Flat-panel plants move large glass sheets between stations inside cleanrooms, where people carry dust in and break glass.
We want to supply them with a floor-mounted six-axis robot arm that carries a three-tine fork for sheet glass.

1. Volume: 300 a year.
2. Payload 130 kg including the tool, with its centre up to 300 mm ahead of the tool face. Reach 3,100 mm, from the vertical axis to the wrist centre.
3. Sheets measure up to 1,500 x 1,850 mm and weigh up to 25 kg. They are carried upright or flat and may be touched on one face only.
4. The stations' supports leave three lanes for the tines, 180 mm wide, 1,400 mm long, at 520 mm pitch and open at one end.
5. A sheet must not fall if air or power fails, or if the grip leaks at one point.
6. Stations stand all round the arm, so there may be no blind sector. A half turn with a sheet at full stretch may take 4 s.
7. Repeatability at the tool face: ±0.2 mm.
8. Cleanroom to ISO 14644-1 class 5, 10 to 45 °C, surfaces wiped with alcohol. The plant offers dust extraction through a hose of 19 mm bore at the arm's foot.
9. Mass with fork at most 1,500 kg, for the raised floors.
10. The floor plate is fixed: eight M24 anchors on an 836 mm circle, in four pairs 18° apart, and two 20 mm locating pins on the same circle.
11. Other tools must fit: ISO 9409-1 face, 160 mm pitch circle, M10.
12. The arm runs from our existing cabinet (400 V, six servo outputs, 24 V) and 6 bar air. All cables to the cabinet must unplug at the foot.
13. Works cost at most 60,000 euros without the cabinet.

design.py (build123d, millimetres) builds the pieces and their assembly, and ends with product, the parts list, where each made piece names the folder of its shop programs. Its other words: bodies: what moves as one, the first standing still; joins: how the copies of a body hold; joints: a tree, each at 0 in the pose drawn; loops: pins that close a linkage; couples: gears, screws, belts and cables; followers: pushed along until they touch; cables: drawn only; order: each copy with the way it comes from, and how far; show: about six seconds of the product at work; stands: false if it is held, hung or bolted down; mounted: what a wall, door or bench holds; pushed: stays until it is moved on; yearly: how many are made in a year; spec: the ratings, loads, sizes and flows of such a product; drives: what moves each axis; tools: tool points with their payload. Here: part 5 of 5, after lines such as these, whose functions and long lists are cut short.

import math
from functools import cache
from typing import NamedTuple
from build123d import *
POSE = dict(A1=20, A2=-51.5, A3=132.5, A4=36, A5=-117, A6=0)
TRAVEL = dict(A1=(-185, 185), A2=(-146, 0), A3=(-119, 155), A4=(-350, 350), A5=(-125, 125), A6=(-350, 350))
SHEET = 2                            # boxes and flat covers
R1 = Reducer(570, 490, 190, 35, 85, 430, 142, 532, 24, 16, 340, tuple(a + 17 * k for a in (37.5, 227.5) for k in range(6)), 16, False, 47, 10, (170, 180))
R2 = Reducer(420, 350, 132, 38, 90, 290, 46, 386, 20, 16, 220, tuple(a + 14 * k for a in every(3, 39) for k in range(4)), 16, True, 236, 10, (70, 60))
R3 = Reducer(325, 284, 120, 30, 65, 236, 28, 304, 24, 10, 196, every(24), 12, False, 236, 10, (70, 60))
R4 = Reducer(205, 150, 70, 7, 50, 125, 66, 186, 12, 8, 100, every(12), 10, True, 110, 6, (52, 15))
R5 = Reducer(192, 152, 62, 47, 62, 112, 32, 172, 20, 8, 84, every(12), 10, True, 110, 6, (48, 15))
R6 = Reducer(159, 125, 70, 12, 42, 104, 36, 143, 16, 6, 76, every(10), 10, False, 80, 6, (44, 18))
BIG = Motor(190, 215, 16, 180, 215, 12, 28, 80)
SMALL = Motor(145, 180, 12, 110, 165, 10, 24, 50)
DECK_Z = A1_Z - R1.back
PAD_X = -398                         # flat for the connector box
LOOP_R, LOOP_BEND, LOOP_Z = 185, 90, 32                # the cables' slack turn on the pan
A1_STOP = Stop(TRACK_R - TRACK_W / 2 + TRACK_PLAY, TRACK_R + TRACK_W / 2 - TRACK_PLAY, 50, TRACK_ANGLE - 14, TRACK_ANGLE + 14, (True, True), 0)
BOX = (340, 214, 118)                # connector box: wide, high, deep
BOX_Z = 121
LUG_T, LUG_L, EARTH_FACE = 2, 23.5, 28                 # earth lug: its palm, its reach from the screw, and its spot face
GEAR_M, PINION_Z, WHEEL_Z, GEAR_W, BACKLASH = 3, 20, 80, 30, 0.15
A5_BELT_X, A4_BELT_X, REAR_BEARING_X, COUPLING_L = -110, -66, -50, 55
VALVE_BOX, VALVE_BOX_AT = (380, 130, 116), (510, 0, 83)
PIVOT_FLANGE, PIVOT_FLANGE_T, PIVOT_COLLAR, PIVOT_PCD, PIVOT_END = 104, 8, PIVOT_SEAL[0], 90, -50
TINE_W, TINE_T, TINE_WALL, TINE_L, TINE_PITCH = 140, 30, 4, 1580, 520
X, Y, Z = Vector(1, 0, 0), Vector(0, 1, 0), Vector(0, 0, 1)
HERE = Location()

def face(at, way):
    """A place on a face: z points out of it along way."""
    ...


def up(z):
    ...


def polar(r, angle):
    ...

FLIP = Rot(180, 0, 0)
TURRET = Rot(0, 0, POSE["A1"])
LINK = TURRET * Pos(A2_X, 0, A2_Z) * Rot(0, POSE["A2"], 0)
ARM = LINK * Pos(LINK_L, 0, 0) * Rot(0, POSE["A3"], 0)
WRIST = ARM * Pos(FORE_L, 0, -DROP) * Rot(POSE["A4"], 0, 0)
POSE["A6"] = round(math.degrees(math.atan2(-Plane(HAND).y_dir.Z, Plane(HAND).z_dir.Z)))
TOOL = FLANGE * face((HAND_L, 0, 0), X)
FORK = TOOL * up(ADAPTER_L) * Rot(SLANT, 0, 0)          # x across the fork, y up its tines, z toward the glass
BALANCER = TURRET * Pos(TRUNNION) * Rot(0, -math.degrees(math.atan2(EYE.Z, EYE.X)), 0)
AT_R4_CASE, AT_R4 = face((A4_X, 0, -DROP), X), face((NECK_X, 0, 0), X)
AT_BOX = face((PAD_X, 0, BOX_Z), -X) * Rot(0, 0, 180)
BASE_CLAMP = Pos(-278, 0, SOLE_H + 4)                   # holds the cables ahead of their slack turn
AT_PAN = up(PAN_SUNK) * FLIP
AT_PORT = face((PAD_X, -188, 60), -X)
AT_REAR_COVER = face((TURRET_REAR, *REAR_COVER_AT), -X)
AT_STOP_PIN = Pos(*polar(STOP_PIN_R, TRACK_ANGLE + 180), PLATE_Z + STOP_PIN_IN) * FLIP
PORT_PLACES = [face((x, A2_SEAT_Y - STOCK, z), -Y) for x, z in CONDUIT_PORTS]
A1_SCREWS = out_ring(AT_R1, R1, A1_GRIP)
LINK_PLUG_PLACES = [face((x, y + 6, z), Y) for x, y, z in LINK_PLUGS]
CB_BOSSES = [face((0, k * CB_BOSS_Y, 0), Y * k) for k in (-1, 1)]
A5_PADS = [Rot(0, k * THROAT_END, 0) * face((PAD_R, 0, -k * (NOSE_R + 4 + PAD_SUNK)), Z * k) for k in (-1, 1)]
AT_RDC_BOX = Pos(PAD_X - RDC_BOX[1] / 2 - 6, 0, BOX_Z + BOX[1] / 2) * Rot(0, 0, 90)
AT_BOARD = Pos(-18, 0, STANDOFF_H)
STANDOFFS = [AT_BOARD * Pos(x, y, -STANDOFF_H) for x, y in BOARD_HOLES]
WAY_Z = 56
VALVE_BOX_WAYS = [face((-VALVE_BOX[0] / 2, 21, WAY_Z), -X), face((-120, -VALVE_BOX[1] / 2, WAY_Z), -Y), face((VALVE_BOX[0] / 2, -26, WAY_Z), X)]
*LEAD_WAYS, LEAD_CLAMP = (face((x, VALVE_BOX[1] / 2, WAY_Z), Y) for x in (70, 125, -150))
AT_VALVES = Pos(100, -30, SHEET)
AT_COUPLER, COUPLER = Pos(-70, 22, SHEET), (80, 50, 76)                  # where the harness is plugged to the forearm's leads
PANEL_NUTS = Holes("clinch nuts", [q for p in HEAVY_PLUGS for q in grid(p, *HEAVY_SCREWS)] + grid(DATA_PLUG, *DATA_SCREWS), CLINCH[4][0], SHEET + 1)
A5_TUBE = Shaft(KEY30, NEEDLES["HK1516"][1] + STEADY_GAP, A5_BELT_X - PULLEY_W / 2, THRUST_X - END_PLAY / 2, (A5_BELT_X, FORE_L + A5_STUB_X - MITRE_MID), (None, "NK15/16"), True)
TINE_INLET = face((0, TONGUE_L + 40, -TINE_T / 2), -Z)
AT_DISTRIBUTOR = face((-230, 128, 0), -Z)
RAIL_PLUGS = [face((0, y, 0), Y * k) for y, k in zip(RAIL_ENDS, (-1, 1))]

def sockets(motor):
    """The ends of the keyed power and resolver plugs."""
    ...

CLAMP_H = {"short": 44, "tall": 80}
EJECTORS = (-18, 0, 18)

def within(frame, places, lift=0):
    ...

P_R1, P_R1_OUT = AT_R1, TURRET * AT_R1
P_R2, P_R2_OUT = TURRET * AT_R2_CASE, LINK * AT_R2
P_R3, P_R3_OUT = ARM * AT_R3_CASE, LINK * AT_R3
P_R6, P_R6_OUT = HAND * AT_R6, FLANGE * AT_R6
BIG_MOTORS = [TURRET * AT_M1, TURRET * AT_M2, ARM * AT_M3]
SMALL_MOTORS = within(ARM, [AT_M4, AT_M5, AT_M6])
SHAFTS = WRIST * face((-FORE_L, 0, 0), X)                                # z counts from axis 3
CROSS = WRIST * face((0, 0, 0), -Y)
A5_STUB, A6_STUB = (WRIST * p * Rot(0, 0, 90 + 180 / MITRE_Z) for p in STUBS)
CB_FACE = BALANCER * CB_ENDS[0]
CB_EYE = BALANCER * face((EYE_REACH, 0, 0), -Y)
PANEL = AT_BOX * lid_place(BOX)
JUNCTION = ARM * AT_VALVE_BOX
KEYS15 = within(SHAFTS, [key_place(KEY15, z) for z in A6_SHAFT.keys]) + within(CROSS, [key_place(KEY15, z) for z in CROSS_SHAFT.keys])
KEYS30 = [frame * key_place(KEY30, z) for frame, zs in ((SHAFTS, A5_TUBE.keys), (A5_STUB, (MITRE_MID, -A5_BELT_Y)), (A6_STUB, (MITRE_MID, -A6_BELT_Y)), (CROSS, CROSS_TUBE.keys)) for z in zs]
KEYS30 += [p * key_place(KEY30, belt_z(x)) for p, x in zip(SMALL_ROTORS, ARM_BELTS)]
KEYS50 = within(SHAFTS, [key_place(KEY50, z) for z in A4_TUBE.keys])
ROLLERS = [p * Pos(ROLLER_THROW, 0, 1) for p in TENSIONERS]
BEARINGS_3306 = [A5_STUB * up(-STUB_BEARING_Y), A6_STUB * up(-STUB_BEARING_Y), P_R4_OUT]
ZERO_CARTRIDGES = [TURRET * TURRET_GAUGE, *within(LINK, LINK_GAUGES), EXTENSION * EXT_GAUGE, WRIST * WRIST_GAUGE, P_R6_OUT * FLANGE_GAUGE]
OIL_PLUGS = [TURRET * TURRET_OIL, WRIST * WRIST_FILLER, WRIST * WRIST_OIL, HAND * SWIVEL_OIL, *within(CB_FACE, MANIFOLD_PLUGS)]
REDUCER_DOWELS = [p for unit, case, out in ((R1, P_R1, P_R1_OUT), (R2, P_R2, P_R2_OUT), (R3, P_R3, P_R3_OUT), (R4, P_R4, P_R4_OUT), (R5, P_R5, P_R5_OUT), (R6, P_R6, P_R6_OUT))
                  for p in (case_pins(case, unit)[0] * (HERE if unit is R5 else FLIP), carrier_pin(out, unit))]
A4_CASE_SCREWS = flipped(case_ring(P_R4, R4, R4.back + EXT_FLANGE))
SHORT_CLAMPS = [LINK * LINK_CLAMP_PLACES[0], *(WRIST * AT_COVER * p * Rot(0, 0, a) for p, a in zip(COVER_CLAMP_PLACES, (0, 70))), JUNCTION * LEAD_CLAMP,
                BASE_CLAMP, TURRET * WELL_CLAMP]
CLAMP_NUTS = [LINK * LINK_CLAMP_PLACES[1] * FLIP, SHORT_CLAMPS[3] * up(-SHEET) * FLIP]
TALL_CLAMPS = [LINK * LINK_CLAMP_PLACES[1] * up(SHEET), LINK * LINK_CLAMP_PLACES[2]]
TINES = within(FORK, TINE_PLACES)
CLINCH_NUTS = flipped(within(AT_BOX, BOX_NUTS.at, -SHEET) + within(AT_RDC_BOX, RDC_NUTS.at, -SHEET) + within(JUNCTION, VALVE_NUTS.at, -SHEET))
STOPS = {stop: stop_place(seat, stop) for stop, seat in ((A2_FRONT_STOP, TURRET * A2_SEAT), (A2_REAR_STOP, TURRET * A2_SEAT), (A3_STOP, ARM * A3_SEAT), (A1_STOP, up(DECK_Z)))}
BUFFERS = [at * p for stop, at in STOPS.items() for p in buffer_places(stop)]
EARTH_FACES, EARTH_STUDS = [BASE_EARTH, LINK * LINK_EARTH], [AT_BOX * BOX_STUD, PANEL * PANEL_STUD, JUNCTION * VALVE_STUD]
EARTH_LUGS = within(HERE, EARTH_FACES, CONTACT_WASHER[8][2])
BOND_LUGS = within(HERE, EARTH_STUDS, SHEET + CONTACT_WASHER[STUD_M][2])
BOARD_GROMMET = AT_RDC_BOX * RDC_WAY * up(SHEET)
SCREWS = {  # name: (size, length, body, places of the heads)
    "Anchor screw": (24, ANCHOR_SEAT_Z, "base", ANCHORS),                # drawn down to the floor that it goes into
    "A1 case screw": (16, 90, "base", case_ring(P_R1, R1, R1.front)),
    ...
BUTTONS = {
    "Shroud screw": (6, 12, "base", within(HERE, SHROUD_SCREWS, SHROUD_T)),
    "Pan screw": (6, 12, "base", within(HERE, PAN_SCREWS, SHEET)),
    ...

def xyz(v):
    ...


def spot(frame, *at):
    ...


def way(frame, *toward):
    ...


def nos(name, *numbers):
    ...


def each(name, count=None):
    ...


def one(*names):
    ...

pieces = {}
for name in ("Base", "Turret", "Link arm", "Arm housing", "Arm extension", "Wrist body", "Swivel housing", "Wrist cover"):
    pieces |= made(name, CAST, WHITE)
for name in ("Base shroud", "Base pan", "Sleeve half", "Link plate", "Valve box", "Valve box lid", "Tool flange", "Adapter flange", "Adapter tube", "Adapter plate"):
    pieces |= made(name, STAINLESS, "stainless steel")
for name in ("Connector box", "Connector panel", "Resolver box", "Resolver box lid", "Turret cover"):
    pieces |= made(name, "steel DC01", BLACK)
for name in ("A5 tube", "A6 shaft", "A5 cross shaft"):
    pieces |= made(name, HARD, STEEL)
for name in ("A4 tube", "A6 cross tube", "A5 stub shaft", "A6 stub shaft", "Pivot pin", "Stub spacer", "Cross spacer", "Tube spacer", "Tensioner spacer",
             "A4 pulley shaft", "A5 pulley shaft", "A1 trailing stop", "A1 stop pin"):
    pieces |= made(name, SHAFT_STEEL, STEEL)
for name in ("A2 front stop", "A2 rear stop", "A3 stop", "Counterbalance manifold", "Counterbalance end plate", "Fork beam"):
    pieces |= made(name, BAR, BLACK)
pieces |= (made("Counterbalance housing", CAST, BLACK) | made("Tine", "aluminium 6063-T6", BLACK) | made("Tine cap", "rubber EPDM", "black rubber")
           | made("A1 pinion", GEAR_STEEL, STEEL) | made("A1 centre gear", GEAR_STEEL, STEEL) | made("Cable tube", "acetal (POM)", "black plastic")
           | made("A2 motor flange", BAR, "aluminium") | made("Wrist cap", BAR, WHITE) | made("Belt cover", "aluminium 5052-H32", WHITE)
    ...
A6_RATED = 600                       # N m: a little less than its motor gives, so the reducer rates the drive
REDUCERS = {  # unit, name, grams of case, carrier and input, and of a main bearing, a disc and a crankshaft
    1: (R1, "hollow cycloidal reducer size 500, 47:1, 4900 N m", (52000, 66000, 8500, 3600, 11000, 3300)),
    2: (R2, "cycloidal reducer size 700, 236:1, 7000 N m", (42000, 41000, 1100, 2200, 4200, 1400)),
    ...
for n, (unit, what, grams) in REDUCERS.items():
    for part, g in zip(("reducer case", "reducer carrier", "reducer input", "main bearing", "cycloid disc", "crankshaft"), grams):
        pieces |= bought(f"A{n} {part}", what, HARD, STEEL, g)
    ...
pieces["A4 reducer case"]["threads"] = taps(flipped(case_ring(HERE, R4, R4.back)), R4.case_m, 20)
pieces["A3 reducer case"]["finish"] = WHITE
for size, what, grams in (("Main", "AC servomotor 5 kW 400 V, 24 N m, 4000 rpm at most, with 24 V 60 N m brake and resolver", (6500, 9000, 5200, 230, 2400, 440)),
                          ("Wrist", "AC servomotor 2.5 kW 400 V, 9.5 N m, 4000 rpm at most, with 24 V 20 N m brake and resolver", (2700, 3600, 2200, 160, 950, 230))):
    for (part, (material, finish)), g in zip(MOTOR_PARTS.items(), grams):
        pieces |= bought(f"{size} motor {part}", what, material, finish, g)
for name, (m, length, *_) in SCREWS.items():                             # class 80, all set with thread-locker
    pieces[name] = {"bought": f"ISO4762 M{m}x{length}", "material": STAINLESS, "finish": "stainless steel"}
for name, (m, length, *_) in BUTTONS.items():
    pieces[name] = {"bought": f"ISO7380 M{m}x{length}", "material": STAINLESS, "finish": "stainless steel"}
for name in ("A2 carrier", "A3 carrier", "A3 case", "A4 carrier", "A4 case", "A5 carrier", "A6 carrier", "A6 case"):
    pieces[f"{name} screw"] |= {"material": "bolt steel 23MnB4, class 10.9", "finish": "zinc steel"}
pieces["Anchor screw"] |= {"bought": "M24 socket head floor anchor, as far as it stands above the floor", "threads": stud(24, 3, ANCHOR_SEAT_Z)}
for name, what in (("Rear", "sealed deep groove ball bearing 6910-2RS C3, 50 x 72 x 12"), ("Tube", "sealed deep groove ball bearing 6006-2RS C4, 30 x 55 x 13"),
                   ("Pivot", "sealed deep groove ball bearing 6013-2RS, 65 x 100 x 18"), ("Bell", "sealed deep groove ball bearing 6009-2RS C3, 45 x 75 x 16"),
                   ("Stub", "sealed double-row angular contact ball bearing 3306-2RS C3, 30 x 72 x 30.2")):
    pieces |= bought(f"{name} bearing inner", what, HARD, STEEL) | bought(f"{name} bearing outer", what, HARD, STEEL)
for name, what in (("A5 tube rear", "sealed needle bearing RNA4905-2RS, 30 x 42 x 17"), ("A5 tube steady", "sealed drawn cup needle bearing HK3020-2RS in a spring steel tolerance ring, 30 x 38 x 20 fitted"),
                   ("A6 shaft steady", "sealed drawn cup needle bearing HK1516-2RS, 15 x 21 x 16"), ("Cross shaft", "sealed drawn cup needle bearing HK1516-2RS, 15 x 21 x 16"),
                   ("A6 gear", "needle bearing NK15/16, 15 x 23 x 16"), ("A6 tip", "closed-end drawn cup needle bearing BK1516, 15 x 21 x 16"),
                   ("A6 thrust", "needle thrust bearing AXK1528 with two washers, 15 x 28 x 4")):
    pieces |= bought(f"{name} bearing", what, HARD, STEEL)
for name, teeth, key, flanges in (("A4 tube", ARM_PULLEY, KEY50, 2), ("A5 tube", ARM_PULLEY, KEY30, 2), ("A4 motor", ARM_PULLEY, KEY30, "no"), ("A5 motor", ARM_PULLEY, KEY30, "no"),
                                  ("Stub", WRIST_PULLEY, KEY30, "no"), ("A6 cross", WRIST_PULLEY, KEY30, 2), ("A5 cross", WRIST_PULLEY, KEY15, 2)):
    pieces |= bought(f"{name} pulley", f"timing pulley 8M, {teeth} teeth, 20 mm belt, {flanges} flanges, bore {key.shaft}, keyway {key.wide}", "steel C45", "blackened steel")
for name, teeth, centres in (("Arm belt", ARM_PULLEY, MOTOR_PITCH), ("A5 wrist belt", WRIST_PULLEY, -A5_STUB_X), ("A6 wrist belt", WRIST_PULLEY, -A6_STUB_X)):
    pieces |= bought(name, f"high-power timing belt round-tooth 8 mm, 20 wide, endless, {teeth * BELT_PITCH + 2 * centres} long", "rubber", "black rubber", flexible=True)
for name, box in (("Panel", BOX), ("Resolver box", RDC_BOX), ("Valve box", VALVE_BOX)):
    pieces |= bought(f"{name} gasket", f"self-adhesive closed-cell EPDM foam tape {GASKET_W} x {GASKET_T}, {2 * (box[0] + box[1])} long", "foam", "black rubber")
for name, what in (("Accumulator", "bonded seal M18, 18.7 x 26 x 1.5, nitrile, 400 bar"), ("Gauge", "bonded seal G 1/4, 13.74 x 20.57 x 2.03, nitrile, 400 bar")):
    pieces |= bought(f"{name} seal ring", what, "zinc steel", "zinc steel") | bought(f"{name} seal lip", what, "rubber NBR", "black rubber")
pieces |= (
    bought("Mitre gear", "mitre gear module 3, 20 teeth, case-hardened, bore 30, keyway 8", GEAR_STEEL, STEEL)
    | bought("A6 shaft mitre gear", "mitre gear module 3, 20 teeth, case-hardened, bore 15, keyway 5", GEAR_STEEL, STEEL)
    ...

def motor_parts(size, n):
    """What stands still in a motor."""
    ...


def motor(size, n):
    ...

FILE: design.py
def case_parts(n):
    return one(f"A{n} reducer case", f"A{n} seal") + (each(f"A{n} main bearing", 2) + one(f"A{n} reducer cover", f"A{n} input seal") if n < 4 else [])


def carrier_parts(n):
    return one(f"A{n} reducer carrier") + (each(f"A{n} cycloid disc", 2) + each(f"A{n} crankshaft", 3) if n < 4 else [])


def reducer(n):
    return case_parts(n) + carrier_parts(n) + one(f"A{n} reducer input")


def dowels(n):
    """A reducer's two: in its case, and in its carrier."""
    return nos("Main dowel", 2 * n - 1, 2 * n) if n < 4 else nos("Wrist dowel", 2 * n - 7, 2 * n - 6)


def bond(n):
    return [f"{name}-{n}" for name in ("Earth stud", "Bond washer", "Bond lug", "Bond nut")]


def bearing(name, n=1):
    return [f"{name} bearing inner-{n}", f"{name} bearing outer-{n}"]


def buffer(n):
    return [f"Buffer plate-{n}", f"Buffer rubber-{n}"]


def seal(name, n):
    return [f"{name} seal ring-{n}", f"{name} seal lip-{n}"]


def tensioner(n):
    return [f"Tensioner hub-{n}", f"Tensioner roller-{n}"]


VALVE_BOX_NUTS = nos("Clinch nut", *range(13, 21))
bodies = {
    "base": one("Base") + case_parts(1),
    "turret": one("Turret", "Turret cover", "Cable tube", "A2 motor flange", "A2 front stop", "A2 rear stop", "A1 stop pin", "Oil plug", "Zero cartridge") + buffer(1) + buffer(2) + carrier_parts(1) + case_parts(2)
    + motor_parts("Main", 1) + motor_parts("Main", 2) + each("Turret grommet", 2) + each("Trunnion pin", 2) + each("Stop dowel", 4) + nos("Main dowel", 2, 3) + ["Short conduit clamp-6"]
    + each("Turret washer", len(A1_SCREWS)),
    "link": one("Link arm", "Eye pin", "Link plate", "Clamp nut", "Short conduit clamp") + ["Earth lug-2", "Earth washer-2"] + carrier_parts(2) + carrier_parts(3) + each("Hole plug", 2)
    + each("Tall conduit clamp", 2) + nos("Zero cartridge", 2, 3) + nos("Main dowel", 4, 6) + each("Carrier washer", len(R3.out_angles)),
    "arm": one("Arm housing", "A3 stop", "Belt cover", "Arm extension", "Valve box", "Valve box lid", "Valve box gasket", "Valve terminal", "Harness coupler", "Rear bearing outer", "A4 bearing bell", "A5 bearing bell")
    + case_parts(3) + case_parts(4) + motor_parts("Main", 3) + [p for n in (1, 2, 3) for p in motor_parts("Wrist", n)] + each("Sleeve half", 2) + each("Conduit grommet", 3) + each("Lead grommet", 2)
    + each("Arm belt", 2) + each("Bell bearing outer", 2) + each("Motor washer", 8) + each("Extension washer", R4.case_n) + VALVE_BOX_NUTS + buffer(3) + buffer(4) + bond(3)
    + ["Zero cartridge-4", "Short conduit clamp-4", "Clamp nut-2", "Stop dowel-5", "Main dowel-5", "Wrist dowel-1"],
    "wrist": one("Wrist body", "Wrist cover", "Wrist cap", "Pivot pin", "Pivot bearing inner", "A6 tip bearing", "A5 wrist belt", "A6 wrist belt", "Tensioner spacer") + each("Tensioner hub", 2)
    + carrier_parts(4) + case_parts(5) + each("Tube bearing outer", 2) + each("Stub bearing outer", 3) + each("Circlip", 2) + each("A5 buffer", 2) + nos("Short conduit clamp", 2, 3)
    + nos("Oil plug", 2, 3) + nos("Wrist dowel", 2, 3) + ["Zero cartridge-5"],
    "hand": one("Swivel housing", "Pivot bearing outer", "Pivot seal") + carrier_parts(5) + case_parts(6) + nos("Wrist dowel", 4, 5) + ["Oil plug-4"],
    "flange": one("Tool flange", "Tool dowel", "Adapter flange", "Adapter tube", "Adapter plate", "Fork beam", "Vacuum distributor") + carrier_parts(6) + each("Beam dowel", 2)
    + each("Tine", 3) + each("Tine cap", 3) + each("Vacuum rail", 3) + each("Rail plug", 6) + each("Suction cup", 12) + each("Air fitting", 3) + ["Zero cartridge-6", "Wrist dowel-6"],
    "trailing stop": one("A1 trailing stop") + buffer(5) + buffer(6),
    "balancer": one("Counterbalance housing", "Counterbalance manifold", "Counterbalance end plate", "Cylinder barrel", "Pressure gauge", "Filling coupling", "Relief valve")
    + each("Trunnion bush", 2) + each("Accumulator", 2) + nos("Oil plug", 5, 6, 7)
    + seal("Accumulator", 1) + seal("Accumulator", 2) + seal("Gauge", 1) + each("Port O-ring", 2),
    "balancer rod": one("Cylinder rod", "Rod eye"),
    "A1 input": one("A1 reducer input", "A1 centre gear"),
    "A1 rotor": one("Main motor rotor", "A1 pinion"),
    "A2 rotor": ["Main motor rotor-2", "A2 reducer input-1"],
    "A3 rotor": ["Main motor rotor-3", "A3 reducer input-1"],
    "A4 tube": one("A4 tube", "A4 reducer input", "A4 tube pulley", "Rear bearing inner", "A5 tube rear bearing") + each("A5 tube steady bearing", 2) + each("Wide key", 2),
    "A4 rotor": one("Wrist motor rotor", "A4 pulley shaft", "A4 motor pulley", "Bell bearing inner") + ["Flat key-9"],
    "A5 cross shaft": one("A5 cross shaft", "A5 reducer input", "A5 cross pulley") + nos("Shaft key", 3, 4),
    "A5 stub": one("A5 stub shaft", "Stub pulley", "Stub spacer", "Stub bearing inner") + nos("Flat key", 3, 4) + ["Mitre gear-2"],
    "A5 tube": one("A5 tube", "A5 tube pulley", "Mitre gear", "Tube spacer", "A6 gear bearing") + ["Stub bearing inner-3"] + nos("Flat key", 1, 2) + each("A6 shaft steady bearing", 2),
    "A5 rotor": ["Wrist motor rotor-2", "A5 pulley shaft-1", "A5 motor pulley-1", "Bell bearing inner-2", "Flat key-10"],
    "A6 input": ["A6 reducer input-1", "Mitre gear-5"],
    "A6 cross tube": ["A6 cross tube-1", "Mitre gear-4", "Cross spacer-1", "A6 cross pulley-1"] + nos("Flat key", 7, 8) + each("Tube bearing inner", 2) + each("Cross shaft bearing", 2),
    "A6 stub": ["A6 stub shaft-1", "Mitre gear-3", "Stub pulley-2", "Stub spacer-2", "Stub bearing inner-2"] + nos("Flat key", 5, 6),
    "A6 shaft": one("A6 shaft", "A6 shaft mitre gear", "A6 thrust bearing", "Coupling") + ["Wrist motor rotor-3"] + nos("Shaft key", 1, 2),
    "A5 roller": ["Tensioner roller-1"],
    "A6 roller": ["Tensioner roller-2"]}
for name, (_, _, body_name, _) in (SCREWS | BUTTONS).items():
    bodies[body_name] += each(name)


def pairs(hosts):
    return [(copy, host) for host, copies in hosts.items() for copy in copies]


PRESSED = pairs({  # keys sit in P9 keyways drawn at their nominal width; grommets and hole plugs are sprung in
    "Turret-1": each("Turret grommet", 2) + each("Stop dowel", 4) + one("A1 stop pin"), "Link arm-1": each("Hole plug", 2),
    "Connector panel-1": each("Panel nut", len(PANEL_NUTS.at)) + ["Earth stud-2"],
    "Counterbalance housing-1": each("Trunnion bush", 2), "Tool flange-1": one("Tool dowel"), "Fork beam-1": each("Beam dowel", 2),
    "Connector box-1": nos("Conduit grommet", 4, 5) + each("Clinch nut", 8) + one("Earth stud"),
    "Resolver box-1": each("Standoff", len(STANDOFFS)) + nos("Clinch nut", *range(9, 13)) + one("Board grommet"),
    "Valve box-1": each("Conduit grommet", 3) + each("Lead grommet", 2) + VALVE_BOX_NUTS + ["Earth stud-3"],
    "Arm housing-1": ["Rear bearing outer-1", "Stop dowel-5"], "Wrist body-1": each("Stub bearing outer", 3) + one("A6 tip bearing"),
    "A4 bearing bell-1": ["Bell bearing outer-1"], "A4 pulley shaft-1": ["Bell bearing inner-1", "Flat key-9"],
    "A5 bearing bell-1": ["Bell bearing outer-2"], "A5 pulley shaft-1": ["Bell bearing inner-2", "Flat key-10"],
    "Swivel housing-1": one("Pivot bearing outer", "Pivot seal"), "Pivot pin-1": one("Pivot bearing inner") + each("Tube bearing outer", 2),
    "A4 tube-1": one("Rear bearing inner", "A5 tube rear bearing") + each("A5 tube steady bearing", 2) + each("Wide key", 2),
    "A5 tube-1": ["Stub bearing inner-3", "A6 gear bearing-1"] + nos("Flat key", 1, 2),
    "A6 shaft-1": nos("Shaft key", 1, 2), "A5 cross shaft-1": nos("Shaft key", 3, 4),
    "A5 stub shaft-1": one("Stub bearing inner") + nos("Flat key", 3, 4), "A6 stub shaft-1": ["Stub bearing inner-2"] + nos("Flat key", 5, 6),
    "A6 cross tube-1": each("Tube bearing inner", 2) + each("Cross shaft bearing", 2) + nos("Flat key", 7, 8)})
PRESSED += [(dowel, f"A{n} reducer {part}-1") for n in REDUCERS for dowel, part in zip(dowels(n), ("case", "carrier"))]
BONDED = pairs({  # keyed hubs and steady bearings, held along their shafts by retaining compound
    "A1 reducer input-1": one("A1 centre gear"), "Main motor rotor-1": one("A1 pinion"), "Main motor rotor-2": one("A2 reducer input"), "Main motor rotor-3": one("A3 reducer input"),
    "Wrist motor rotor-1": one("A4 pulley shaft"), "Wrist motor rotor-2": one("A5 pulley shaft"), "Wrist motor rotor-3": one("Coupling"),
    "A4 pulley shaft-1": one("A4 motor pulley"), "A5 pulley shaft-1": one("A5 motor pulley"),
    "A4 tube-1": one("A4 reducer input", "A4 tube pulley"),
    "A5 tube-1": one("A5 tube pulley", "Mitre gear") + each("A6 shaft steady bearing", 2), "A6 shaft-1": one("A6 shaft mitre gear"),
    "A5 stub shaft-1": ["Mitre gear-2", "Stub pulley-1"], "A6 stub shaft-1": ["Mitre gear-3", "Stub pulley-2"],
    "A5 cross shaft-1": one("A5 reducer input", "A5 cross pulley"), "A6 cross tube-1": ["Mitre gear-4", "A6 cross pulley-1"], "A6 reducer input-1": ["Mitre gear-5"]})
STUCK = pairs({"Wrist body-1": each("A5 buffer", 2), "Connector panel-1": one("Panel gasket"), "Resolver box lid-1": one("Resolver box gasket"), "Valve box lid-1": one("Valve box gasket")})
STUCK += [buffer(n) for n in range(1, len(BUFFERS) + 1)]                  # bonded by their maker
joins = [[a, b, "press"] for a, b in PRESSED] + [[a, b, "glue"] for a, b in BONDED + STUCK]
joins += [["Adapter tube-1", plate, "weld"] for plate in one("Adapter flange", "Adapter plate")]        # TIG fillets
joins += [[cap, tine, "glue"] for cap, tine in zip(each("Tine cap", 3), each("Tine", 3))] + [[clip, "Wrist body-1", "snap"] for clip in each("Circlip", 2)] + [["Cable tube-1", "Turret-1", "snap"]]


def hinge(name, on_body, moves, frame, *axis):
    joint = {"name": name, "type": "hinge", "on": on_body, "moves": moves, "at": spot(frame), "axis": way(frame, *axis)}
    return joint | ({"range": [end - POSE[name] for end in TRAVEL[name]]} if name in TRAVEL else {})


def spindle(name, on_body, frame):
    return hinge(name, on_body, name, frame)

# The fork's conduit has slack for all of A5, and for half a turn each way of A4 and A6, which the controller keeps to while it is on; the ranges are the bare robot's
joints = [
    hinge("A1", "base", "turret", P_R1), hinge("A2", "turret", "link", P_R2, 0, 0, -1), hinge("A3", "link", "arm", P_R3, 0, 0, -1),
    hinge("A4", "arm", "wrist", WRIST * AT_R4), hinge("A5", "wrist", "hand", WRIST, 0, 1, 0), hinge("A6", "hand", "flange", P_R6),
    hinge("trailing stop", "base", "trailing stop", up(DECK_Z + A1_STOP.high / 2)) | {"range": [-15, 15]},
    hinge("balancer swing", "turret", "balancer", BALANCER, 0, 1, 0) | {"range": [-4, 30]},
    {"name": "balancer stroke", "type": "slide", "on": "balancer", "moves": "balancer rod", "at": spot(CB_FACE), "axis": way(CB_FACE), "range": [-72, 174]},
    spindle("A1 input", "turret", P_R1), spindle("A1 rotor", "turret", BIG_MOTORS[0] * FLIP), spindle("A2 rotor", "turret", BIG_MOTORS[1] * FLIP),
    spindle("A3 rotor", "arm", BIG_MOTORS[2] * FLIP), spindle("A4 tube", "arm", SHAFTS * up(REAR_BEARING_X)), spindle("A4 rotor", "arm", SMALL_MOTORS[0]),
    spindle("A5 cross shaft", "wrist", CROSS), spindle("A5 stub", "wrist", BEARINGS_3306[0]), spindle("A5 tube", "wrist", BEARINGS_3306[2]), spindle("A5 rotor", "arm", SMALL_MOTORS[1]),
    spindle("A6 input", "hand", P_R6), spindle("A6 cross tube", "hand", CROSS * up(-PIVOT_END)), spindle("A6 stub", "wrist", BEARINGS_3306[1]), spindle("A6 shaft", "wrist", SHAFTS * up(A5_TUBE.end)),
    spindle("A5 roller", "wrist", ROLLERS[0]), spindle("A6 roller", "wrist", ROLLERS[1])]


def through_unit(follows, n, ratio):
    return {"follows": follows, "drive": f"A{n}", "ratio": ratio, "between": one(f"A{n} reducer input", f"A{n} reducer carrier"), "unit": True}


def geared(follows, drive, ratio, *between):
    return {"follows": follows, "drive": drive, "ratio": ratio, "between": list(between)}


def belted(follows, drive, belt, *between):
    return {"follows": follows, "drive": drive, "between": list(between), "belt": belt}


couples = [
    through_unit("A1 input", 1, R1.ratio), geared("A1 rotor", "A1 input", -WHEEL_Z / PINION_Z, "A1 pinion-1", "A1 centre gear-1"),
    through_unit("A2 rotor", 2, R2.ratio), through_unit("A3 rotor", 3, R3.ratio),
    through_unit("A4 tube", 4, R4.ratio), belted("A4 rotor", "A4 tube", "Arm belt-1", "A4 motor pulley-1", "A4 tube pulley-1"),
    through_unit("A5 cross shaft", 5, -R5.ratio), belted("A5 stub", "A5 cross shaft", "A5 wrist belt-1", "Stub pulley-1", "A5 cross pulley-1"),
    geared("A5 tube", "A5 stub", 1, "Mitre gear-1", "Mitre gear-2"), belted("A5 rotor", "A5 tube", "Arm belt-2", "A5 motor pulley-1", "A5 tube pulley-1"),
    through_unit("A6 input", 6, R6.ratio), geared("A6 cross tube", "A6 input", -1, "Mitre gear-4", "Mitre gear-5"),
    belted("A6 stub", "A6 cross tube", "A6 wrist belt-1", "Stub pulley-2", "A6 cross pulley-1"), geared("A6 shaft", "A6 stub", 1, "A6 shaft mitre gear-1", "Mitre gear-3")]


PEAK_LIMIT = 12000                   # N m: the servo stages limit the current to what the main reducers bear


def drive(joint, size, n, ratio, efficiency, speed, most=PEAK_LIMIT, **more):
    rated, peak = (24, 75) if size == "Main" else (9.5, 23)
    return {"joint": joint, "by": [f"{size} motor stator-{n}", f"{size} motor rotor-{n}"], "rated": min(round(rated * ratio * efficiency, -1), most),
            "peak": min(round(peak * ratio * efficiency, -2), PEAK_LIMIT), "speed": speed, "brake": True, **more}


# The counterbalance, 194 to 250 bar on 13.5 cm2, gives up to 6300 N m at A2; of the 10800 N m at full reach and load the drive holds 4500.
# It is charged at 20 C with the link arm upright: nitrogen to 177 bar, then oil to 194 bar.
drives = [drive("A1", "Main", 1, R1.ratio * WHEEL_Z / PINION_Z, 0.8, 95), drive("A2", "Main", 2, R2.ratio, 0.85, 95), drive("A3", "Main", 3, R3.ratio, 0.85, 90),
          drive("A4", "Wrist", 1, R4.ratio, 0.8, 160), drive("A5", "Wrist", 2, R5.ratio, 0.8, 160, **{"with": "A4"}), drive("A6", "Wrist", 3, R6.ratio, 0.8, 230, A6_RATED, **{"with": "A4"})]


def held(body, frame, *points):
    """Points of a cable that move with a body; three more numbers give its heading there."""
    return [[body, spot(frame, *p[:3])] + [way(frame, *p[3:])] * (len(p) > 3) for p in points]


def into(body, place, deep=0):
    return held(body, place, (0, 0, -deep, 0, 0, -1))


def out_of(body, place, deep=0):
    return held(body, place, (0, 0, -deep, 0, 0, 1))


def cable(d, finish, *legs):
    """Where no heading is given, it follows the arc through a point and its neighbours."""
    points = [p for leg in legs for p in leg]
    for before, here, after in zip(points, points[1:], points[2:]):
        a, b = Vector(here[1]) - Vector(before[1]), Vector(after[1]) - Vector(here[1])
        here += [xyz((a * b.length ** 2 + b * a.length ** 2).normalized())] * (len(here) < 3)
    return {"d": d, "finish": finish, "through": points}


def slack_turn():
    """Frames along the cables' way from the base's clamp, once round on the pan and up into axis 1; x points along it."""
    curl = (LOOP_R ** 2 - LOOP_BEND ** 2) / (2 * LOOP_R)
    start, end = 180 + math.degrees(math.asin(LOOP_BEND / (LOOP_R + LOOP_BEND))), 360 + math.degrees(math.atan2(curl, -LOOP_BEND))
    clamp = BASE_CLAMP * up(CLAMP_H["short"])
    frames = [clamp * Pos(x, 0) for x in (-18, 18)]
    frames += [Rot(0, 0, start + (end - start) * k / 6) * Pos(LOOP_R, 0, LOOP_Z if k else clamp.position.Z) * Rot(0, 0, 90) for k in (0, 2, 3, 4, 5, 6)]
    frames += [Pos(-LOOP_BEND, curl, LOOP_Z) * Rot(0, 0, end + (630 - end) * k / 4) * Pos(curl, 0) * Rot(0, 0, 90) for k in range(1, 5)]
    return frames + [Pos(-LOOP_BEND, 0, LOOP_Z + LOOP_BEND) * Rot(0, -a, 0) * up(-LOOP_BEND) for a in (45, 90)]


def riser(window, lane):
    """Through the box's floor at (y, z), then in its lane of the bundle from clamp to clamp. These 2 m take A1's travel at 95 degrees a metre."""
    return (held("base", HERE, (PAD_X - 4, *window, 1, 0, 0)) + [p for frame in slack_turn() for p in held("base", frame, (0, *lane, 1, 0, 0))]
            + held("turret", SHORT_CLAMPS[5] * up(CLAMP_H["short"]), *((x, *lane, 1, 0, 0) for x in (-18, 18))))


def from_panel(y, z):
    return held("base", HERE, (PAD_X - BOX[2] - 3, y, z, 1, -y / 250, 0))


def socket(x, y):
    """A socket of the resolver board."""
    return held("base", AT_RDC_BOX * AT_BOARD, (x, y, 10, 0, 0, 1))


def down_into_box(lane, *points):
    """Over the resolver board, and through its box's grommet at (x, y) from the middle."""
    return held("base", AT_RDC_BOX, *points) + into("base", BOARD_GROMMET * Pos(*lane), 2)


def lead(grommet, out, lift, *points):
    """From the harness coupler in the valve box, in a U through a grommet, back through the clamp and along the arm; out and lift give its lane."""
    (x, y, z), r = LEAD_WAYS[grommet].position + Vector(out, 0, lift), CLAMP_H["short"] + (-6, 13)[grommet] + out
    turn = [(*(Vector(x - r, y, z) + Vector(polar(r, a))), *polar(1, a + 90), 0) for a in range(-90, 91, 30)]
    return held("arm", JUNCTION, (AT_COUPLER.position.X + COUPLER[0] / 2, y - r, z, 1, 0, 0), *turn, (LEAD_CLAMP.position.X, y + r, z, -1, 0, 0)) + held("arm", ARM, *points)


def from_lug(body, lug):
    return held(body, lug, (LUG_L, 0, 3.75, 1, 0, 0))


POWER, SIGNAL, CONDUIT, HOSE, EARTH = "black rubber", "black rubber", "#141414 plastic", "#141414 plastic", "#6faa2c plastic"
PORTS = within(TURRET, PORT_PLACES)
CLAMP_RINGS = [p * up(CLAMP_H[kind]) for p, kind in ((SHORT_CLAMPS[0], "short"), (TALL_CLAMPS[0], "tall"), (TALL_CLAMPS[1], "tall"), (SHORT_CLAMPS[1], "short"), (SHORT_CLAMPS[2], "short"))]
THROUGH_RING = (0, 0, 0, 1, 0, 0)
M1, M2, M3, M4, M5, M6 = ([at * socket for socket in sockets(size)] for size, places in ((BIG, BIG_MOTORS), (SMALL, SMALL_MOTORS)) for at in places)
DISTRIBUTOR = FORK * AT_DISTRIBUTOR
BUNDLE_END = (-20, 0, 62)            # where the resolver bundle parts into four leads
PLUG_EARTH = (PAD_X - BOX[2] - 3, -105, 72)
A4_BOW = [(870, -126, 174), (1003, -350, 11), (1078, -278, -154)]
ADAPTER_TURN = [("hand", 200, 230, -40), ("hand", 190, 300, 10), ("hand", 190, 10, 70), ("flange", 200, 70, 150), ("flange", 230, 125, 190)]      # body, radius, angle, height over the tool face

# Supply, all from the control cabinet, which is left out:
#   400 V three-phase, 22 kW, through the cabinet's contactors to a 600 V DC link and six servo stages (A1 to A3: 32 A peak, A4 to A6: 16 A peak), at heavy plug 1
#   24 V 8 A for the six brakes, one switched output each, in the motor cables at heavy plug 1
#   24 V 0.5 A for the resolver board, and its RS-422 pairs, at the data plug
#   24 V 0.5 A, a fieldbus pair and 6 bar of air for the valve terminal, at heavy plug 2; the bus works its valves and reads its three vacuum switches
# Vacuum: each tine is a circuit of 0.15 l with its own ejector, non-return valve and switch, and each cup shuts itself when it is uncovered.
# Motors and brakes: A1 and A2 by a cable each (4 x 4 + 2 x 1 mm2); A3 to A6 by the arm harness to the coupler in the valve box, and a lead each from there (4 x 2.5 + 2 x 1 mm2).
# Resolvers and winding sensors: A1 and A2 by a cable each from the board; A3 to A6 by the resolver bundle in the harness conduit, and a lead each.
# Earth: 16 mm2 from heavy plug 1 to a bare face of the base and to studs in the connector box and its panel; through the harness to a bare face of the link arm
#   and to the valve box's stud; each on a serrated washer. Turret and forearm by the earth core and case of each motor.
# Fuses: the cabinet guards the mains and each servo stage and brake output; the resolver board has its own fuse and reverse diode.
# Stop: the two-channel stop circuit in the cabinet opens the contactors and drops the brake supply, so the brakes close. The arm has no stop button and no fan.
cables = [
    cable(12, POWER, from_panel(-105, 159), riser((-42, 88), (-14, 6.5)), held("turret", TURRET, (22, 4, 580)), into("turret", M1[0])),
    cable(8, SIGNAL, socket(-2, 7), down_into_box((-2, 8), (18, 8, 56, 1, 0, 0), (52, 10, 48, 1, 0, 0)), held("base", HERE, (-472, 101, 155)), riser((22, 90), (8, 15)), held("turret", TURRET, (10, -14, 548)), into("turret", M1[1])),
    cable(12, POWER, from_panel(-105, 121), riser((-22, 88), (-3.5, 15)), held("turret", TURRET, (50, 50, 610), (145, 135, 730), (174, 202, 775, 0, 1, 0)), into("turret", M2[0])),
    cable(8, SIGNAL, socket(-2, -7), down_into_box((-2, -8), (18, -8, 56, 1, 0, 0), (52, -8, 48, 1, 0, 0)), held("base", HERE, (-442, 97, 193)), riser((44, 92), (15, 6)), held("turret", TURRET, (45, 75, 600), (140, 155, 690), (187, 218, 720, 0, 1, 0)), into("turret", M2[1])),
    cable(20, POWER, from_panel(-105, 83), riser((-42, 68), (-8, -8.5)), held("turret", TURRET, (60, 50, 590), (190, 124, 535), (275, 24, 466, 0, -1, 0)), out_of("turret", PORTS[1], 18)),
    cable(10, SIGNAL, down_into_box((7, 0), (*BUNDLE_END, 1, 0, 0), (47, 0, 66, 1, 0, 0)), held("base", HERE, (-460, 4, 102)), riser((22, 62), (2.5, 4)), held("turret", TURRET, (36, 58, 580), (190, 140, 550), (282, 50, 476, 0, -1, 0)), out_of("turret", PORTS[1] * Pos(7, 10), 18)),
    cable(16, POWER, from_panel(105, 83), riser((46, 74), (11, -8)), held("turret", TURRET, (54, 54, 568), (150, 88, 515), (195, 9, 472, 0, -1, 0)), out_of("turret", PORTS[0], 18)),
    cable(7, SIGNAL, socket(38, 10), down_into_box((-8, 0), (54, 2, 55, 1, 0, 0)), held("base", HERE, (-475, 30, 181)), held("base", HERE, (PAD_X - BOX[2] - 3, 0, BOX_Z + 60, -1, 0, 0))),
    # the harness conduit runs inside the link arm, the supply conduit outside it; what runs in them is drawn only as far as their mouths
    cable(38, CONDUIT, out_of("turret", PORTS[1], 18), held("turret", TURRET, (270, -85, 466, 0, -1, 0), (340, -245, 555)),
          held("link", LINK, (25, -255, -95), (300, -221, -65), (700, -240, -18), (1090, -238, 20, 1, 0, 0)),
          held("arm", ARM, (5, -310, 55), (30, -280, 200), (75, -195, 255)), into("arm", JUNCTION * VALVE_BOX_WAYS[0], 6)),
    cable(36, CONDUIT, out_of("turret", PORTS[0], 18), held("turret", TURRET, (170, -95, 470), (110, -225, 475), (130, -370, 520), (245, -435, 615)),
          *(held("link", p, THROUGH_RING) for p in CLAMP_RINGS[:3]),
          held("arm", ARM, (70, -390, -10), (95, -375, 130), (200, -335, 240), (335, -240, 225)), into("arm", JUNCTION * VALVE_BOX_WAYS[1], 6)),
    cable(11, POWER, lead(0, 6, -6, (290, 125, 100), (215, 270, 40)), into("arm", M3[0])),
    cable(7, SIGNAL, lead(1, 4, -4, (265, 140, 110), (230, 270, 5)), into("arm", M3[1])),
    *(cable(d, finish, lead(k, out * gap, lift * gap, (0, 112 + 19 * k + out * gap, 128 + lift * gap, -1, 0, 0), *down[k]), into("arm", plugs[k]))
      for k, (d, finish, gap) in enumerate(((10, POWER, 6), (7, SIGNAL, 4)))
      for plugs, out, lift, down in ((M5, -1, 1, ([(-280, 165, 150)], [(-260, 165, 110)])),
                                     (M6, 1, 1, ([(-220, 190, 125), (-330, 195, 20)], [(-200, 200, 105), (-325, 180, -20)])),
                                     (M4, -1, -1, ([(-200, 125, 80), (-290, 190, -80), (-345, 175, -165)], [(-180, 150, 80), (-270, 205, -100), (-340, 165, -205)])))),
    # in the valve box: harness and resolver bundle to the coupler, air and bus lead to the valve terminal, and a vacuum hose from each ejector
    *(cable(d, finish, held("arm", JUNCTION, *((x, y, WAY_Z, 1, 0, 0) for x in (6 - VALVE_BOX[0] / 2, AT_COUPLER.position.X - COUPLER[0] / 2)))) for d, finish, y in ((20, POWER, 27), (10, SIGNAL, 11))),
    cable(14, HOSE, into("arm", JUNCTION * VALVE_BOX_WAYS[1]), held("arm", JUNCTION, (-70, -15, WAY_Z, 1, 0, 0), (54, -18, 40, 1, 0, 0))),
    cable(6, SIGNAL, into("arm", JUNCTION * VALVE_BOX_WAYS[1] * Pos(11, 0)), held("arm", JUNCTION, (-80, -36, WAY_Z, 1, 0, 0), (54, -42, 40, 1, 0, 0))),
    *(cable(8, HOSE, held("arm", JUNCTION * AT_VALVES, (46, y, WAY_Z - SHEET, 1, 0, 0)), out_of("arm", JUNCTION * VALVE_BOX_WAYS[2] * Pos(y / 2, 0))) for y in EJECTORS),
    # a slack bow over A4, and a slack turn round the adapter for A5 and A6
    cable(30, CONDUIT, out_of("arm", JUNCTION * VALVE_BOX_WAYS[2], 6), held("arm", ARM, *A4_BOW),
          held("wrist", CLAMP_RINGS[3], THROUGH_RING), held("wrist", WRIST, (-120, -217, -15)), held("wrist", CLAMP_RINGS[4], THROUGH_RING)),
    cable(20, CONDUIT, held("wrist", CLAMP_RINGS[4], THROUGH_RING), *(held(body, TOOL, (*polar(r, a), z)) for body, r, a, z in ADAPTER_TURN), into("flange", DISTRIBUTOR * up(44))),
    *(cable(8, HOSE, out_of("flange", DISTRIBUTOR * face((k * 20, -20, 28), -Y)), held("flange", FORK, *slack), into("flange", tine * TINE_INLET * up(22)))
      for k, tine, slack in zip((-1, 0, 1), TINES, ([(-310, 215, -30), (-490, 305, -68)], [(-175, 220, -30), (-30, 305, -68)], [(-150, 195, -28), (300, 230, -30), (490, 310, -68)]))),
    *(cable(4, SIGNAL, socket(x, y), held("base", AT_RDC_BOX, (*BUNDLE_END, 1, 0, 0))) for x in (-66, -38) for y in (-7, 7)),
    # the earth leads; the link arm's goes into the harness conduit
    cable(7, EARTH, from_lug("base", EARTH_LUGS[0]), held("base", HERE, (-445, -142, 50), (*PLUG_EARTH, -1, 0, 0))),
    cable(7, EARTH, from_lug("base", BOND_LUGS[0]), held("base", HERE, (-445, -135, 125), (*PLUG_EARTH, -1, 0, 0))),
    cable(7, EARTH, from_lug("base", BOND_LUGS[1]), held("base", HERE, (-498, -60, 56), (*PLUG_EARTH, -1, -1, 0))),
    cable(7, EARTH, from_lug("arm", BOND_LUGS[2]), held("arm", JUNCTION, (AT_COUPLER.position.X - COUPLER[0] / 2, 2, 16, 1, 0, 0))),
    cable(7, EARTH, from_lug("link", EARTH_LUGS[1]), held("link", LINK, (130, -195, -35), (300, -231, -45, 1, 0, 0))),
    # the first turn of each cable to the cabinet
    *(cable(d, POWER, held("base", HERE, (PAD_X - BOX[2] - reach, y, z, -1, 0, 0), (PAD_X - BOX[2] - reach - 78, y + turn, z / 2, 0, turn / 80, -1), (PAD_X - BOX[2] - reach, y + 3 * turn, d / 2, 1, turn / 80, 0)))
      for d, reach, y, z, turn in ((18, 99, -105, BOX_Z, -60), (16, 99, 105, BOX_Z, 55), (12, 79, 0, BOX_Z + 60, -70)))]


def put(copies, frame=None, *toward, travel=None):
    step = {"put": copies if isinstance(copies, list) else [copies]}
    return step | ({"from": way(frame, *toward), "travel": travel} if frame else {})


def put_by(copies, frame, *moves):
    """Several straight moves from its place outward."""
    return {"put": copies if isinstance(copies, list) else [copies], "path": [xyz((frame * Pos(*m)).position - frame.position) for m in moves]}


def fasten(name, travel=None):
    """A step for each direction in which these screws are driven."""
    _, length, _, places = SCREWS.get(name) or BUTTONS[name]
    sets = {}
    for copy, place in zip(each(name), places):
        sets.setdefault(tuple(round(c, 3) + 0 for c in way(place)), (place, []))[1].append(copy)
    return [put(copies, place, travel=travel or length + 10) for place, copies in sets.values()]


def fasten_from_aside(name):
    """Screws of a ring that stand between two flanges come in from outside, one by one, and so does the nutrunner, which has 500 of room on their axes."""
    _, length, _, places = SCREWS[name]
    return [put_by(copy, place, (0, 0, length + 4), (200, 0, 0)) for copy, place in zip(each(name), places)]


def put_each(name, places, travel, first=1):
    return [put(f"{name}-{n}", place, travel=travel) for n, place in enumerate(places, first)]


def group(name, *steps):
    return {"group": name, "steps": list(steps)}


def clinch(first, last):
    return [put(f"Clinch nut-{n}", CLINCH_NUTS[n - 1], travel=10) for n in range(first, last + 1)]


def stop_group(name, *buffers):
    """A stop with its buffers, each given with its screw."""
    return group(name, put(f"{name}-1"), *(put(copies, BUFFERS[n - 1], travel=60) for n, screw in buffers for copies in (buffer(n), screw)))


A2_COVER = one("A2 reducer cover", "A2 input seal")     # it goes in after the carrier's screws
A3_COVER = one("A3 reducer cover")                      # it goes in after the dowels, so that an anvil can back the carrier
INPUT_GEARS = one("A2 reducer input", "A3 reducer input")      # they go in and come out on their motors


def reducer_group(n, *steps):
    return group(f"A{n} reducer", put([part for part in reducer(n) if part not in A2_COVER + A3_COVER + INPUT_GEARS]), *(put(dowel, place, travel=80) for dowel, place in zip(dowels(n), REDUCER_DOWELS[2 * n - 2:])), *steps)


def main_motor_steps(n, frame):
    return [group(f"A{n} motor", put(motor("Main", n)), put(f"A{n} reducer input-1", frame, travel=90)), put(f"@A{n} motor", frame, 0, 0, -1, travel=300), *fasten(f"A{n} motor screw")]


def bond_steps(n):
    stud, *stack = bond(n)
    return [put(stud, EARTH_STUDS[n - 1], 0, 0, -1, travel=30), *(put(copy, EARTH_STUDS[n - 1], travel=130) for copy in stack)]


def motor_steps(n, axis):
    return [group(f"{axis} motor", put(motor("Wrist", n)), group(f"{axis} pulley shaft", put(f"{axis} pulley shaft-1"), put(bearing("Bell", n), *AHEAD, travel=60), put(f"{axis} bearing bell-1", *AHEAD, travel=180),
                                                                 put_key(8 + n), put(f"{axis} motor pulley-1", *AHEAD, travel=40)), put(f"@{axis} pulley shaft", *AHEAD, travel=70)),
            put(f"@{axis} motor", *BACK, travel=200)]


def put_key(n):
    return put(f"Flat key-{n}", KEYS30[n - 1], travel=30)


def rear_key(copy, place):
    """It is passed in through the middle motor's bore."""
    return put_by(copy, place, (0, 0, 8), (0, -200, 0))


def stub_steps(n, name, frame):
    return [group(name, put(f"{name}-1"), put(bearing("Stub", n), frame, 0, 0, -1, travel=80), put(f"Stub spacer-{n}", frame, 0, 0, -1, travel=50),
                  put_key(2 * n + 1), put(f"Mitre gear-{n + 1}", frame, 0, 0, -1, travel=50), put_key(2 * n + 2)),
            put(f"@{name}", frame, travel=200), put(f"Circlip-{n}", frame, travel=120), put(f"Stub pulley-{n}", frame, travel=80)]


BACK, AHEAD = (SHAFTS, 0, 0, -1), (SHAFTS, 0, 0, 1)
wrist_steps = [
    put("Wrist body-1"), put("A6 tip bearing-1", *AHEAD, travel=260), *put_each("A5 buffer", within(WRIST, A5_PADS), 200),
    group("hand", put("Swivel housing-1"), put(bearing("Pivot"), CROSS, travel=50), put("Pivot seal-1", CROSS, travel=30),
          reducer_group(6, put("Mitre gear-5", P_R6, 0, 0, -1, travel=50)), put("@A6 reducer", P_R6, travel=220), *fasten("A6 case screw"),
          group("tool flange", put("Tool flange-1"), put("Zero cartridge-6", ZERO_CARTRIDGES[5], travel=40)),
          put("@tool flange", P_R6, travel=40), *fasten("A6 carrier screw"), put("Oil plug-4", OIL_PLUGS[3], travel=30)),
    put("@hand", WRIST, 1, 0, 0, travel=400),
    group("pivot", put("Pivot pin-1"), put(bearing("Tube", 1), CROSS, 0, 0, -1, travel=30), put(bearing("Tube", 2), CROSS, travel=30),
          group("cross tube", put("A6 cross tube-1"), put("Cross shaft bearing-1", CROSS, 0, 0, -1, travel=30), put("Cross shaft bearing-2", CROSS, travel=30),
                put("Cross spacer-1", CROSS, 0, 0, -1, travel=50), put_key(7), put("Mitre gear-4", CROSS, 0, 0, -1, travel=50)),
          put("@cross tube", CROSS, 0, 0, -1, travel=120), put_key(8)),
    put("@pivot", CROSS, travel=200), *fasten("Pivot screw"), put("A6 cross pulley-1", CROSS, travel=60),
    group("cross shaft", put("A5 cross shaft-1"), put("Shaft key-3", KEYS15[2], travel=20)), put("@cross shaft", CROSS, 0, 0, -1, travel=350),
    reducer_group(5), put("@A5 reducer", CROSS, 0, 0, -1, travel=120), *fasten("A5 carrier screw"), put("Wrist cap-1", CROSS, 0, 0, -1, travel=40), *fasten("A5 case screw"),
    put("Shaft key-4", KEYS15[3], travel=200), put("A5 cross pulley-1", CROSS, travel=60),
    group("long shafts", put("A5 tube-1"), put("A6 shaft steady bearing-1", *BACK, travel=520), put("A6 shaft steady bearing-2", *AHEAD, travel=520), put("A6 gear bearing-1", *AHEAD, travel=30),
          reducer_group(4), put("@A4 reducer", *AHEAD, travel=250),
          put(bearing("Stub", 3), *AHEAD, travel=200), put("Tube spacer-1", *AHEAD, travel=200), put_key(2), put("Mitre gear-1", *AHEAD, travel=120),
          group("inner shaft", put("A6 shaft-1"), put("A6 thrust bearing-1", *AHEAD, travel=120), put("Shaft key-2", KEYS15[1], travel=20), put("A6 shaft mitre gear-1", *AHEAD, travel=120)),
          put("@inner shaft", *AHEAD, travel=1500)),
    put("@long shafts", *BACK, travel=280), *fasten("A4 carrier screw"),
    *stub_steps(2, "A6 stub shaft", A6_STUB), *stub_steps(1, "A5 stub shaft", A5_STUB),
    {"put": ["A6 wrist belt-1"], "in_place": "threaded"}, {"put": ["A5 wrist belt-1"], "in_place": "threaded"},      # endless, slid on slack over the stub pulleys
    put("Tensioner spacer-1", CROSS, travel=70), put(tensioner(1), CROSS, travel=40), put(tensioner(2), CROSS, travel=70), *fasten("A5 tensioner screw"), *fasten("A6 tensioner screw"),
    put("Wrist cover-1", CROSS, travel=60), *fasten("Wrist cover screw"), *put_each("Short conduit clamp", SHORT_CLAMPS[1:3], 30, 2),
    put("Zero cartridge-5", ZERO_CARTRIDGES[4], travel=30), *put_each("Oil plug", OIL_PLUGS[1:3], 30, 2),
    group("outer tube", put("A4 tube-1"), put("A5 tube steady bearing-1", *BACK, travel=500), put("A5 tube steady bearing-2", *AHEAD, travel=400),
          put("A5 tube rear bearing-1", *BACK, travel=40), put("Wide key-2", KEYS50[1], travel=30)), put("@outer tube", *BACK, travel=1350),
    put("Arm extension-1", *BACK, travel=1350), *(put_by(f"Extension washer-{n}", place, (0, 0, 10), (200, 0, 0)) for n, place in enumerate(A4_CASE_SCREWS, 1)),
    *fasten_from_aside("A4 case screw"), put_by("Zero cartridge-4", ZERO_CARTRIDGES[3], (0, 0, 24), (200, 0, 0))]
forearm_steps = [
    put("Arm housing-1"), group("wrist", *wrist_steps), put("@wrist", *AHEAD, travel=800), *fasten_from_aside("Extension screw"),
    put(bearing("Rear"), *BACK, travel=200), rear_key("Wide key-1", KEYS50[0]), put("A4 tube pulley-1", *BACK, travel=180),
    rear_key("Flat key-1", KEYS30[0]), put("A5 tube pulley-1", *BACK, travel=160), rear_key("Shaft key-1", KEYS15[0]),
    *motor_steps(1, "A4"), *motor_steps(2, "A5"), put(each("Motor washer", 8), *BACK, travel=200), *fasten("Sliding motor screw"),
    group("A6 motor", put(motor("Wrist", 3)), put("Coupling-1", *AHEAD, travel=60)), put("@A6 motor", *BACK, travel=250), *fasten("Wrist motor screw"),
    {"put": each("Arm belt", 2), "in_place": "threaded"},                # endless, hung on the tubes' pulleys before the motors go in
    *fasten("Draw screw"),                                               # they set the belts before the sliding motors' screws are tightened
    put("Belt cover-1", ARM, 0, 1, 0, travel=40), *fasten("Belt cover screw"),
    reducer_group(3, put(A3_COVER, P_R3, 0, 0, -1, travel=80)), put("@A3 reducer", P_R3, travel=300), *fasten("A3 case screw"), put("Stop dowel-5", P_R3, travel=120),
    stop_group("A3 stop", (3, "A3 buffer screw-1"), (4, "A3 buffer screw-2")), put("@A3 stop", P_R3, travel=150), *fasten("A3 stop screw"),
    *main_motor_steps(3, P_R3),
    put("Sleeve half-1", ARM, 0, 1, 0, travel=150), put("Sleeve half-2", ARM, 0, -1, 0, travel=150), *fasten("Sleeve screw"),
    group("valve box", put("Valve box-1"), *clinch(13, 20), *bond_steps(3), put("Short conduit clamp-4", SHORT_CLAMPS[3], travel=30), put("Clamp nut-2", CLAMP_NUTS[1], travel=30)),
    put("@valve box", JUNCTION, travel=100), *fasten("Valve box screw"), put(one("Valve terminal", "Harness coupler"), JUNCTION, travel=150), *fasten("Valve screw"), *fasten("Coupler screw"),
    *put_each("Conduit grommet", within(JUNCTION, VALVE_BOX_WAYS), 20), *put_each("Lead grommet", within(JUNCTION, LEAD_WAYS), 20),
    group("valve box lid", put("Valve box lid-1"), put("Valve box gasket-1", JUNCTION, 0, 0, -1, travel=30)), put("@valve box lid", JUNCTION, travel=50), *fasten("Valve lid screw")]
order = [
    group("base", put("Base-1"), put_by("Short conduit clamp-5", HERE, (0, 0, 16), (278, 0, 0), (0, 0, 350)), put("Base pan-1", AT_PAN, travel=30), *fasten("Pan screw")),
    put("@base"), *fasten("Anchor screw", 130), put("Extraction port-1", AT_PORT, travel=40),
    stop_group("A1 trailing stop", (5, "A1 buffer screw-1"), (6, "A1 buffer screw-2")), put_by("@A1 trailing stop", STOPS[A1_STOP], (0, -20, 0), (0, 0, 120)),
    reducer_group(1), put("@A1 reducer", HERE, travel=250), *fasten("A1 case screw"), put("A1 centre gear-1", HERE, travel=60), put("Base shroud-1", HERE, travel=300), *fasten("Shroud screw"),
    group("connector box", put("Connector box-1"), *clinch(1, 8), *bond_steps(1), put(nos("Conduit grommet", 4, 5), AT_BOX, travel=20)), put("@connector box", AT_BOX, travel=100), *fasten("Connector box screw"),
    put("Earth washer-1", AT_BOX, travel=130), put("Earth lug-1", AT_BOX, travel=130), *fasten("Base earth screw"),
    group("resolver box", put("Resolver box-1"), put(each("Standoff", len(STANDOFFS)), HERE, 0, 0, -1, travel=20), *clinch(9, 12)), put("@resolver box", HERE, travel=120),
    *fasten("Resolver box screw"), put("Board grommet-1", HERE, travel=20),
    put("Resolver board-1", HERE, travel=100), *fasten("Board screw"),
    group("resolver box lid", put("Resolver box lid-1"), put("Resolver box gasket-1", HERE, 0, 0, -1, travel=30)), put("@resolver box lid", HERE, travel=60), *fasten("Resolver lid screw"),
    group("panel", put("Connector panel-1"), put(each("Panel nut", len(PANEL_NUTS.at)), PANEL, travel=30), *bond_steps(2), put("Panel gasket-1", PANEL, travel=30)),
    put("@panel", AT_BOX, travel=60), *fasten("Panel screw"), put(each("Heavy plug", 2) + one("Data plug"), AT_BOX, travel=40), *fasten("Plug screw"),
    group("turret", put("Turret-1"), put("A1 stop pin-1", AT_STOP_PIN, travel=80)), put("@turret", HERE, travel=120),
    put(each("Turret washer", len(A1_SCREWS)), HERE, travel=750), *fasten("A1 carrier screw", 750), put("Cable tube-1", HERE, travel=900),
    put_by("Short conduit clamp-6", TURRET, (0, 16, 0), (0, 0, 600)),
    group("A1 motor", put(motor("Main", 1)), put("A1 pinion-1", BIG_MOTORS[0], travel=60)), put("@A1 motor", HERE, travel=700), *fasten("A1 motor screw"),
    put("Zero cartridge-1", HERE, travel=30), put("Oil plug-1", HERE, travel=700), put(each("Turret grommet", 2), P_R2, travel=450),
    reducer_group(2), put("@A2 reducer", P_R2, travel=250), *fasten("A2 case screw"), put(each("Stop dowel", 4), P_R2, travel=150),
    stop_group("A2 front stop", (1, "A2 buffer screw-1")), put("@A2 front stop", P_R2, travel=150),
    stop_group("A2 rear stop", (2, "A2 buffer screw-2")), put("@A2 rear stop", P_R2, travel=150), *fasten("A2 stop screw"),
    group("link arm", put("Link arm-1"), put(nos("Zero cartridge", 2, 3), P_R2, travel=30),
          put("Earth washer-2", P_R2, travel=250), put("Earth lug-2", P_R2, travel=250), *fasten("Link earth screw"), *put_each("Hole plug", within(LINK, LINK_PLUG_PLACES), 20),
          group("link plate", put("Link plate-1"), put("Tall conduit clamp-1", P_R2, travel=30), put("Clamp nut-1", P_R2, 0, 0, -1, travel=30)),
          put("@link plate", P_R2, travel=40), *fasten("Link plate screw"), put(["Short conduit clamp-1", "Tall conduit clamp-2"], P_R2, travel=30)),
    put("@link arm", P_R2, travel=400), *fasten("A2 carrier screw"), put(A2_COVER, P_R2, 0, 0, -1, travel=250),
    put("A2 motor flange-1", P_R2, 0, 0, -1, travel=250), *fasten("A2 flange screw"), *main_motor_steps(2, P_R2),
    put("Turret cover-1", TURRET * AT_REAR_COVER, travel=40), *fasten("Turret cover screw"),
    group("counterbalance", put("Counterbalance housing-1"), *put_each("Trunnion bush", within(BALANCER, CB_BOSSES), 40),
          group("manifold", put("Counterbalance manifold-1"), *(put(parts, CB_FACE, 0, 0, -1, travel=20) for parts in (each("Port O-ring", 2), seal("Accumulator", 1), seal("Accumulator", 2))),
                put(one("Cylinder barrel", "Cylinder rod"), CB_FACE, 0, 0, -1, travel=250), *fasten("Cylinder screw"), put(each("Accumulator", 2), CB_FACE, 0, 0, -1, travel=400), put("Relief valve-1", CB_FACE, 0, 0, -1, travel=80),
                *put_each("Oil plug", OIL_PLUGS[4:], 30, 5), put(seal("Gauge", 1), CB_FACE, travel=20), put(one("Pressure gauge", "Filling coupling"), CB_FACE, travel=30), put("Rod eye-1", CB_FACE, travel=40)),
          put("@manifold", CB_FACE, travel=400), *fasten("Manifold screw"), put("Counterbalance end plate-1", CB_FACE, 0, 0, -1, travel=40), *fasten("End plate screw")),
    put("@counterbalance", BALANCER, travel=400), put("Trunnion pin-1", P_R2, travel=90), put_by("Trunnion pin-2", TURRET, (0, 80, 0), (0, 0, 300)), *fasten("Trunnion screw"),
    put("Eye pin-1", P_R2, travel=220), *fasten("Eye pin screw"),       # only now is the oil pumped in through the filling coupling
    group("forearm", *forearm_steps), put("@forearm", P_R2, 0, 0, -1, travel=300), put(each("Carrier washer", len(R3.out_angles)), P_R2, travel=120), *fasten("A3 carrier screw"),
    group("adapter", put("Adapter flange-1"), put("Adapter tube-1", TOOL, travel=40), put("Adapter plate-1", FORK, travel=40)),
    put("Tool dowel-1", TOOL, travel=40), put("@adapter", TOOL, travel=60), *fasten("Tool screw", 380),
    group("fork", put("Fork beam-1"), put(each("Beam dowel", 2), FORK, 0, 0, -1, travel=30), put(each("Tine", 3), FORK, 0, 1, 0, travel=150), *fasten("Tine screw"),
          *(step for n, tine in enumerate(TINES, 1) for step in (
              group(f"rail {n}", put(f"Vacuum rail-{n}"), *put_each("Rail plug", within(tine, RAIL_PLUGS), 20, 2 * n - 1)), put(f"@rail {n}", FORK, 0, 1, 0, travel=TINE_L))),
          put(each("Tine cap", 3), FORK, 0, 1, 0, travel=40),
          put(each("Suction cup", 12), FORK, travel=30), put(each("Air fitting", 3) + one("Vacuum distributor"), FORK, 0, 0, -1, travel=30), *fasten("Distributor screw")),
    put("@fork", FORK, travel=100), *fasten("Beam screw")]

product = {
    "name": "Six-axis cleanroom robot, 130 kg, with glass fork",
    "yearly": 300,
    "pieces": pieces, "bodies": bodies, "joins": joins, "joints": joints, "couples": couples, "drives": drives, "cables": cables, "order": order,
    "followers": [{"joint": "trailing stop", "between": one("A1 trailing stop", "A1 stop pin"), "pushed": True}],
    "loops": [{"between": ["balancer rod", "link"], "at": spot(CB_EYE), "axis": way(CB_EYE)}],
    "tools": [{"on": "Tool flange-1", "at": spot(TOOL), "payload_kg": 130}],
    "stands": False, "mounted": ["Base-1"] + each("Anchor screw"),
    "show": [
        {"move": {"A2": -30, "A3": -25, "A4": -36, "A5": 35, "A6": -POSE["A6"]}, "seconds": 1.3},
        {"move": {"A1": 70, "A2": -38, "A3": -42, "A5": 110, "A6": 180 - POSE["A6"]}, "seconds": 1.5},
        {"move": {"A1": 190 - 2 * POSE["A1"], "A2": -5, "A3": -50, "A5": 22}, "seconds": 1.3},
        {"move": {"A1": 0, "A2": -30, "A3": -45, "A5": 110, "A6": -POSE["A6"]}, "seconds": 2.4},
        {"move": {"A2": 0, "A3": 0, "A4": 0, "A5": 0, "A6": 0}, "seconds": 1.3}],
    "spec": {"grams": 1285000 + 45000,
             "volts": 400, "watts": 22000, "mates": [["Tool flange-1", "PCD 160"]]}}
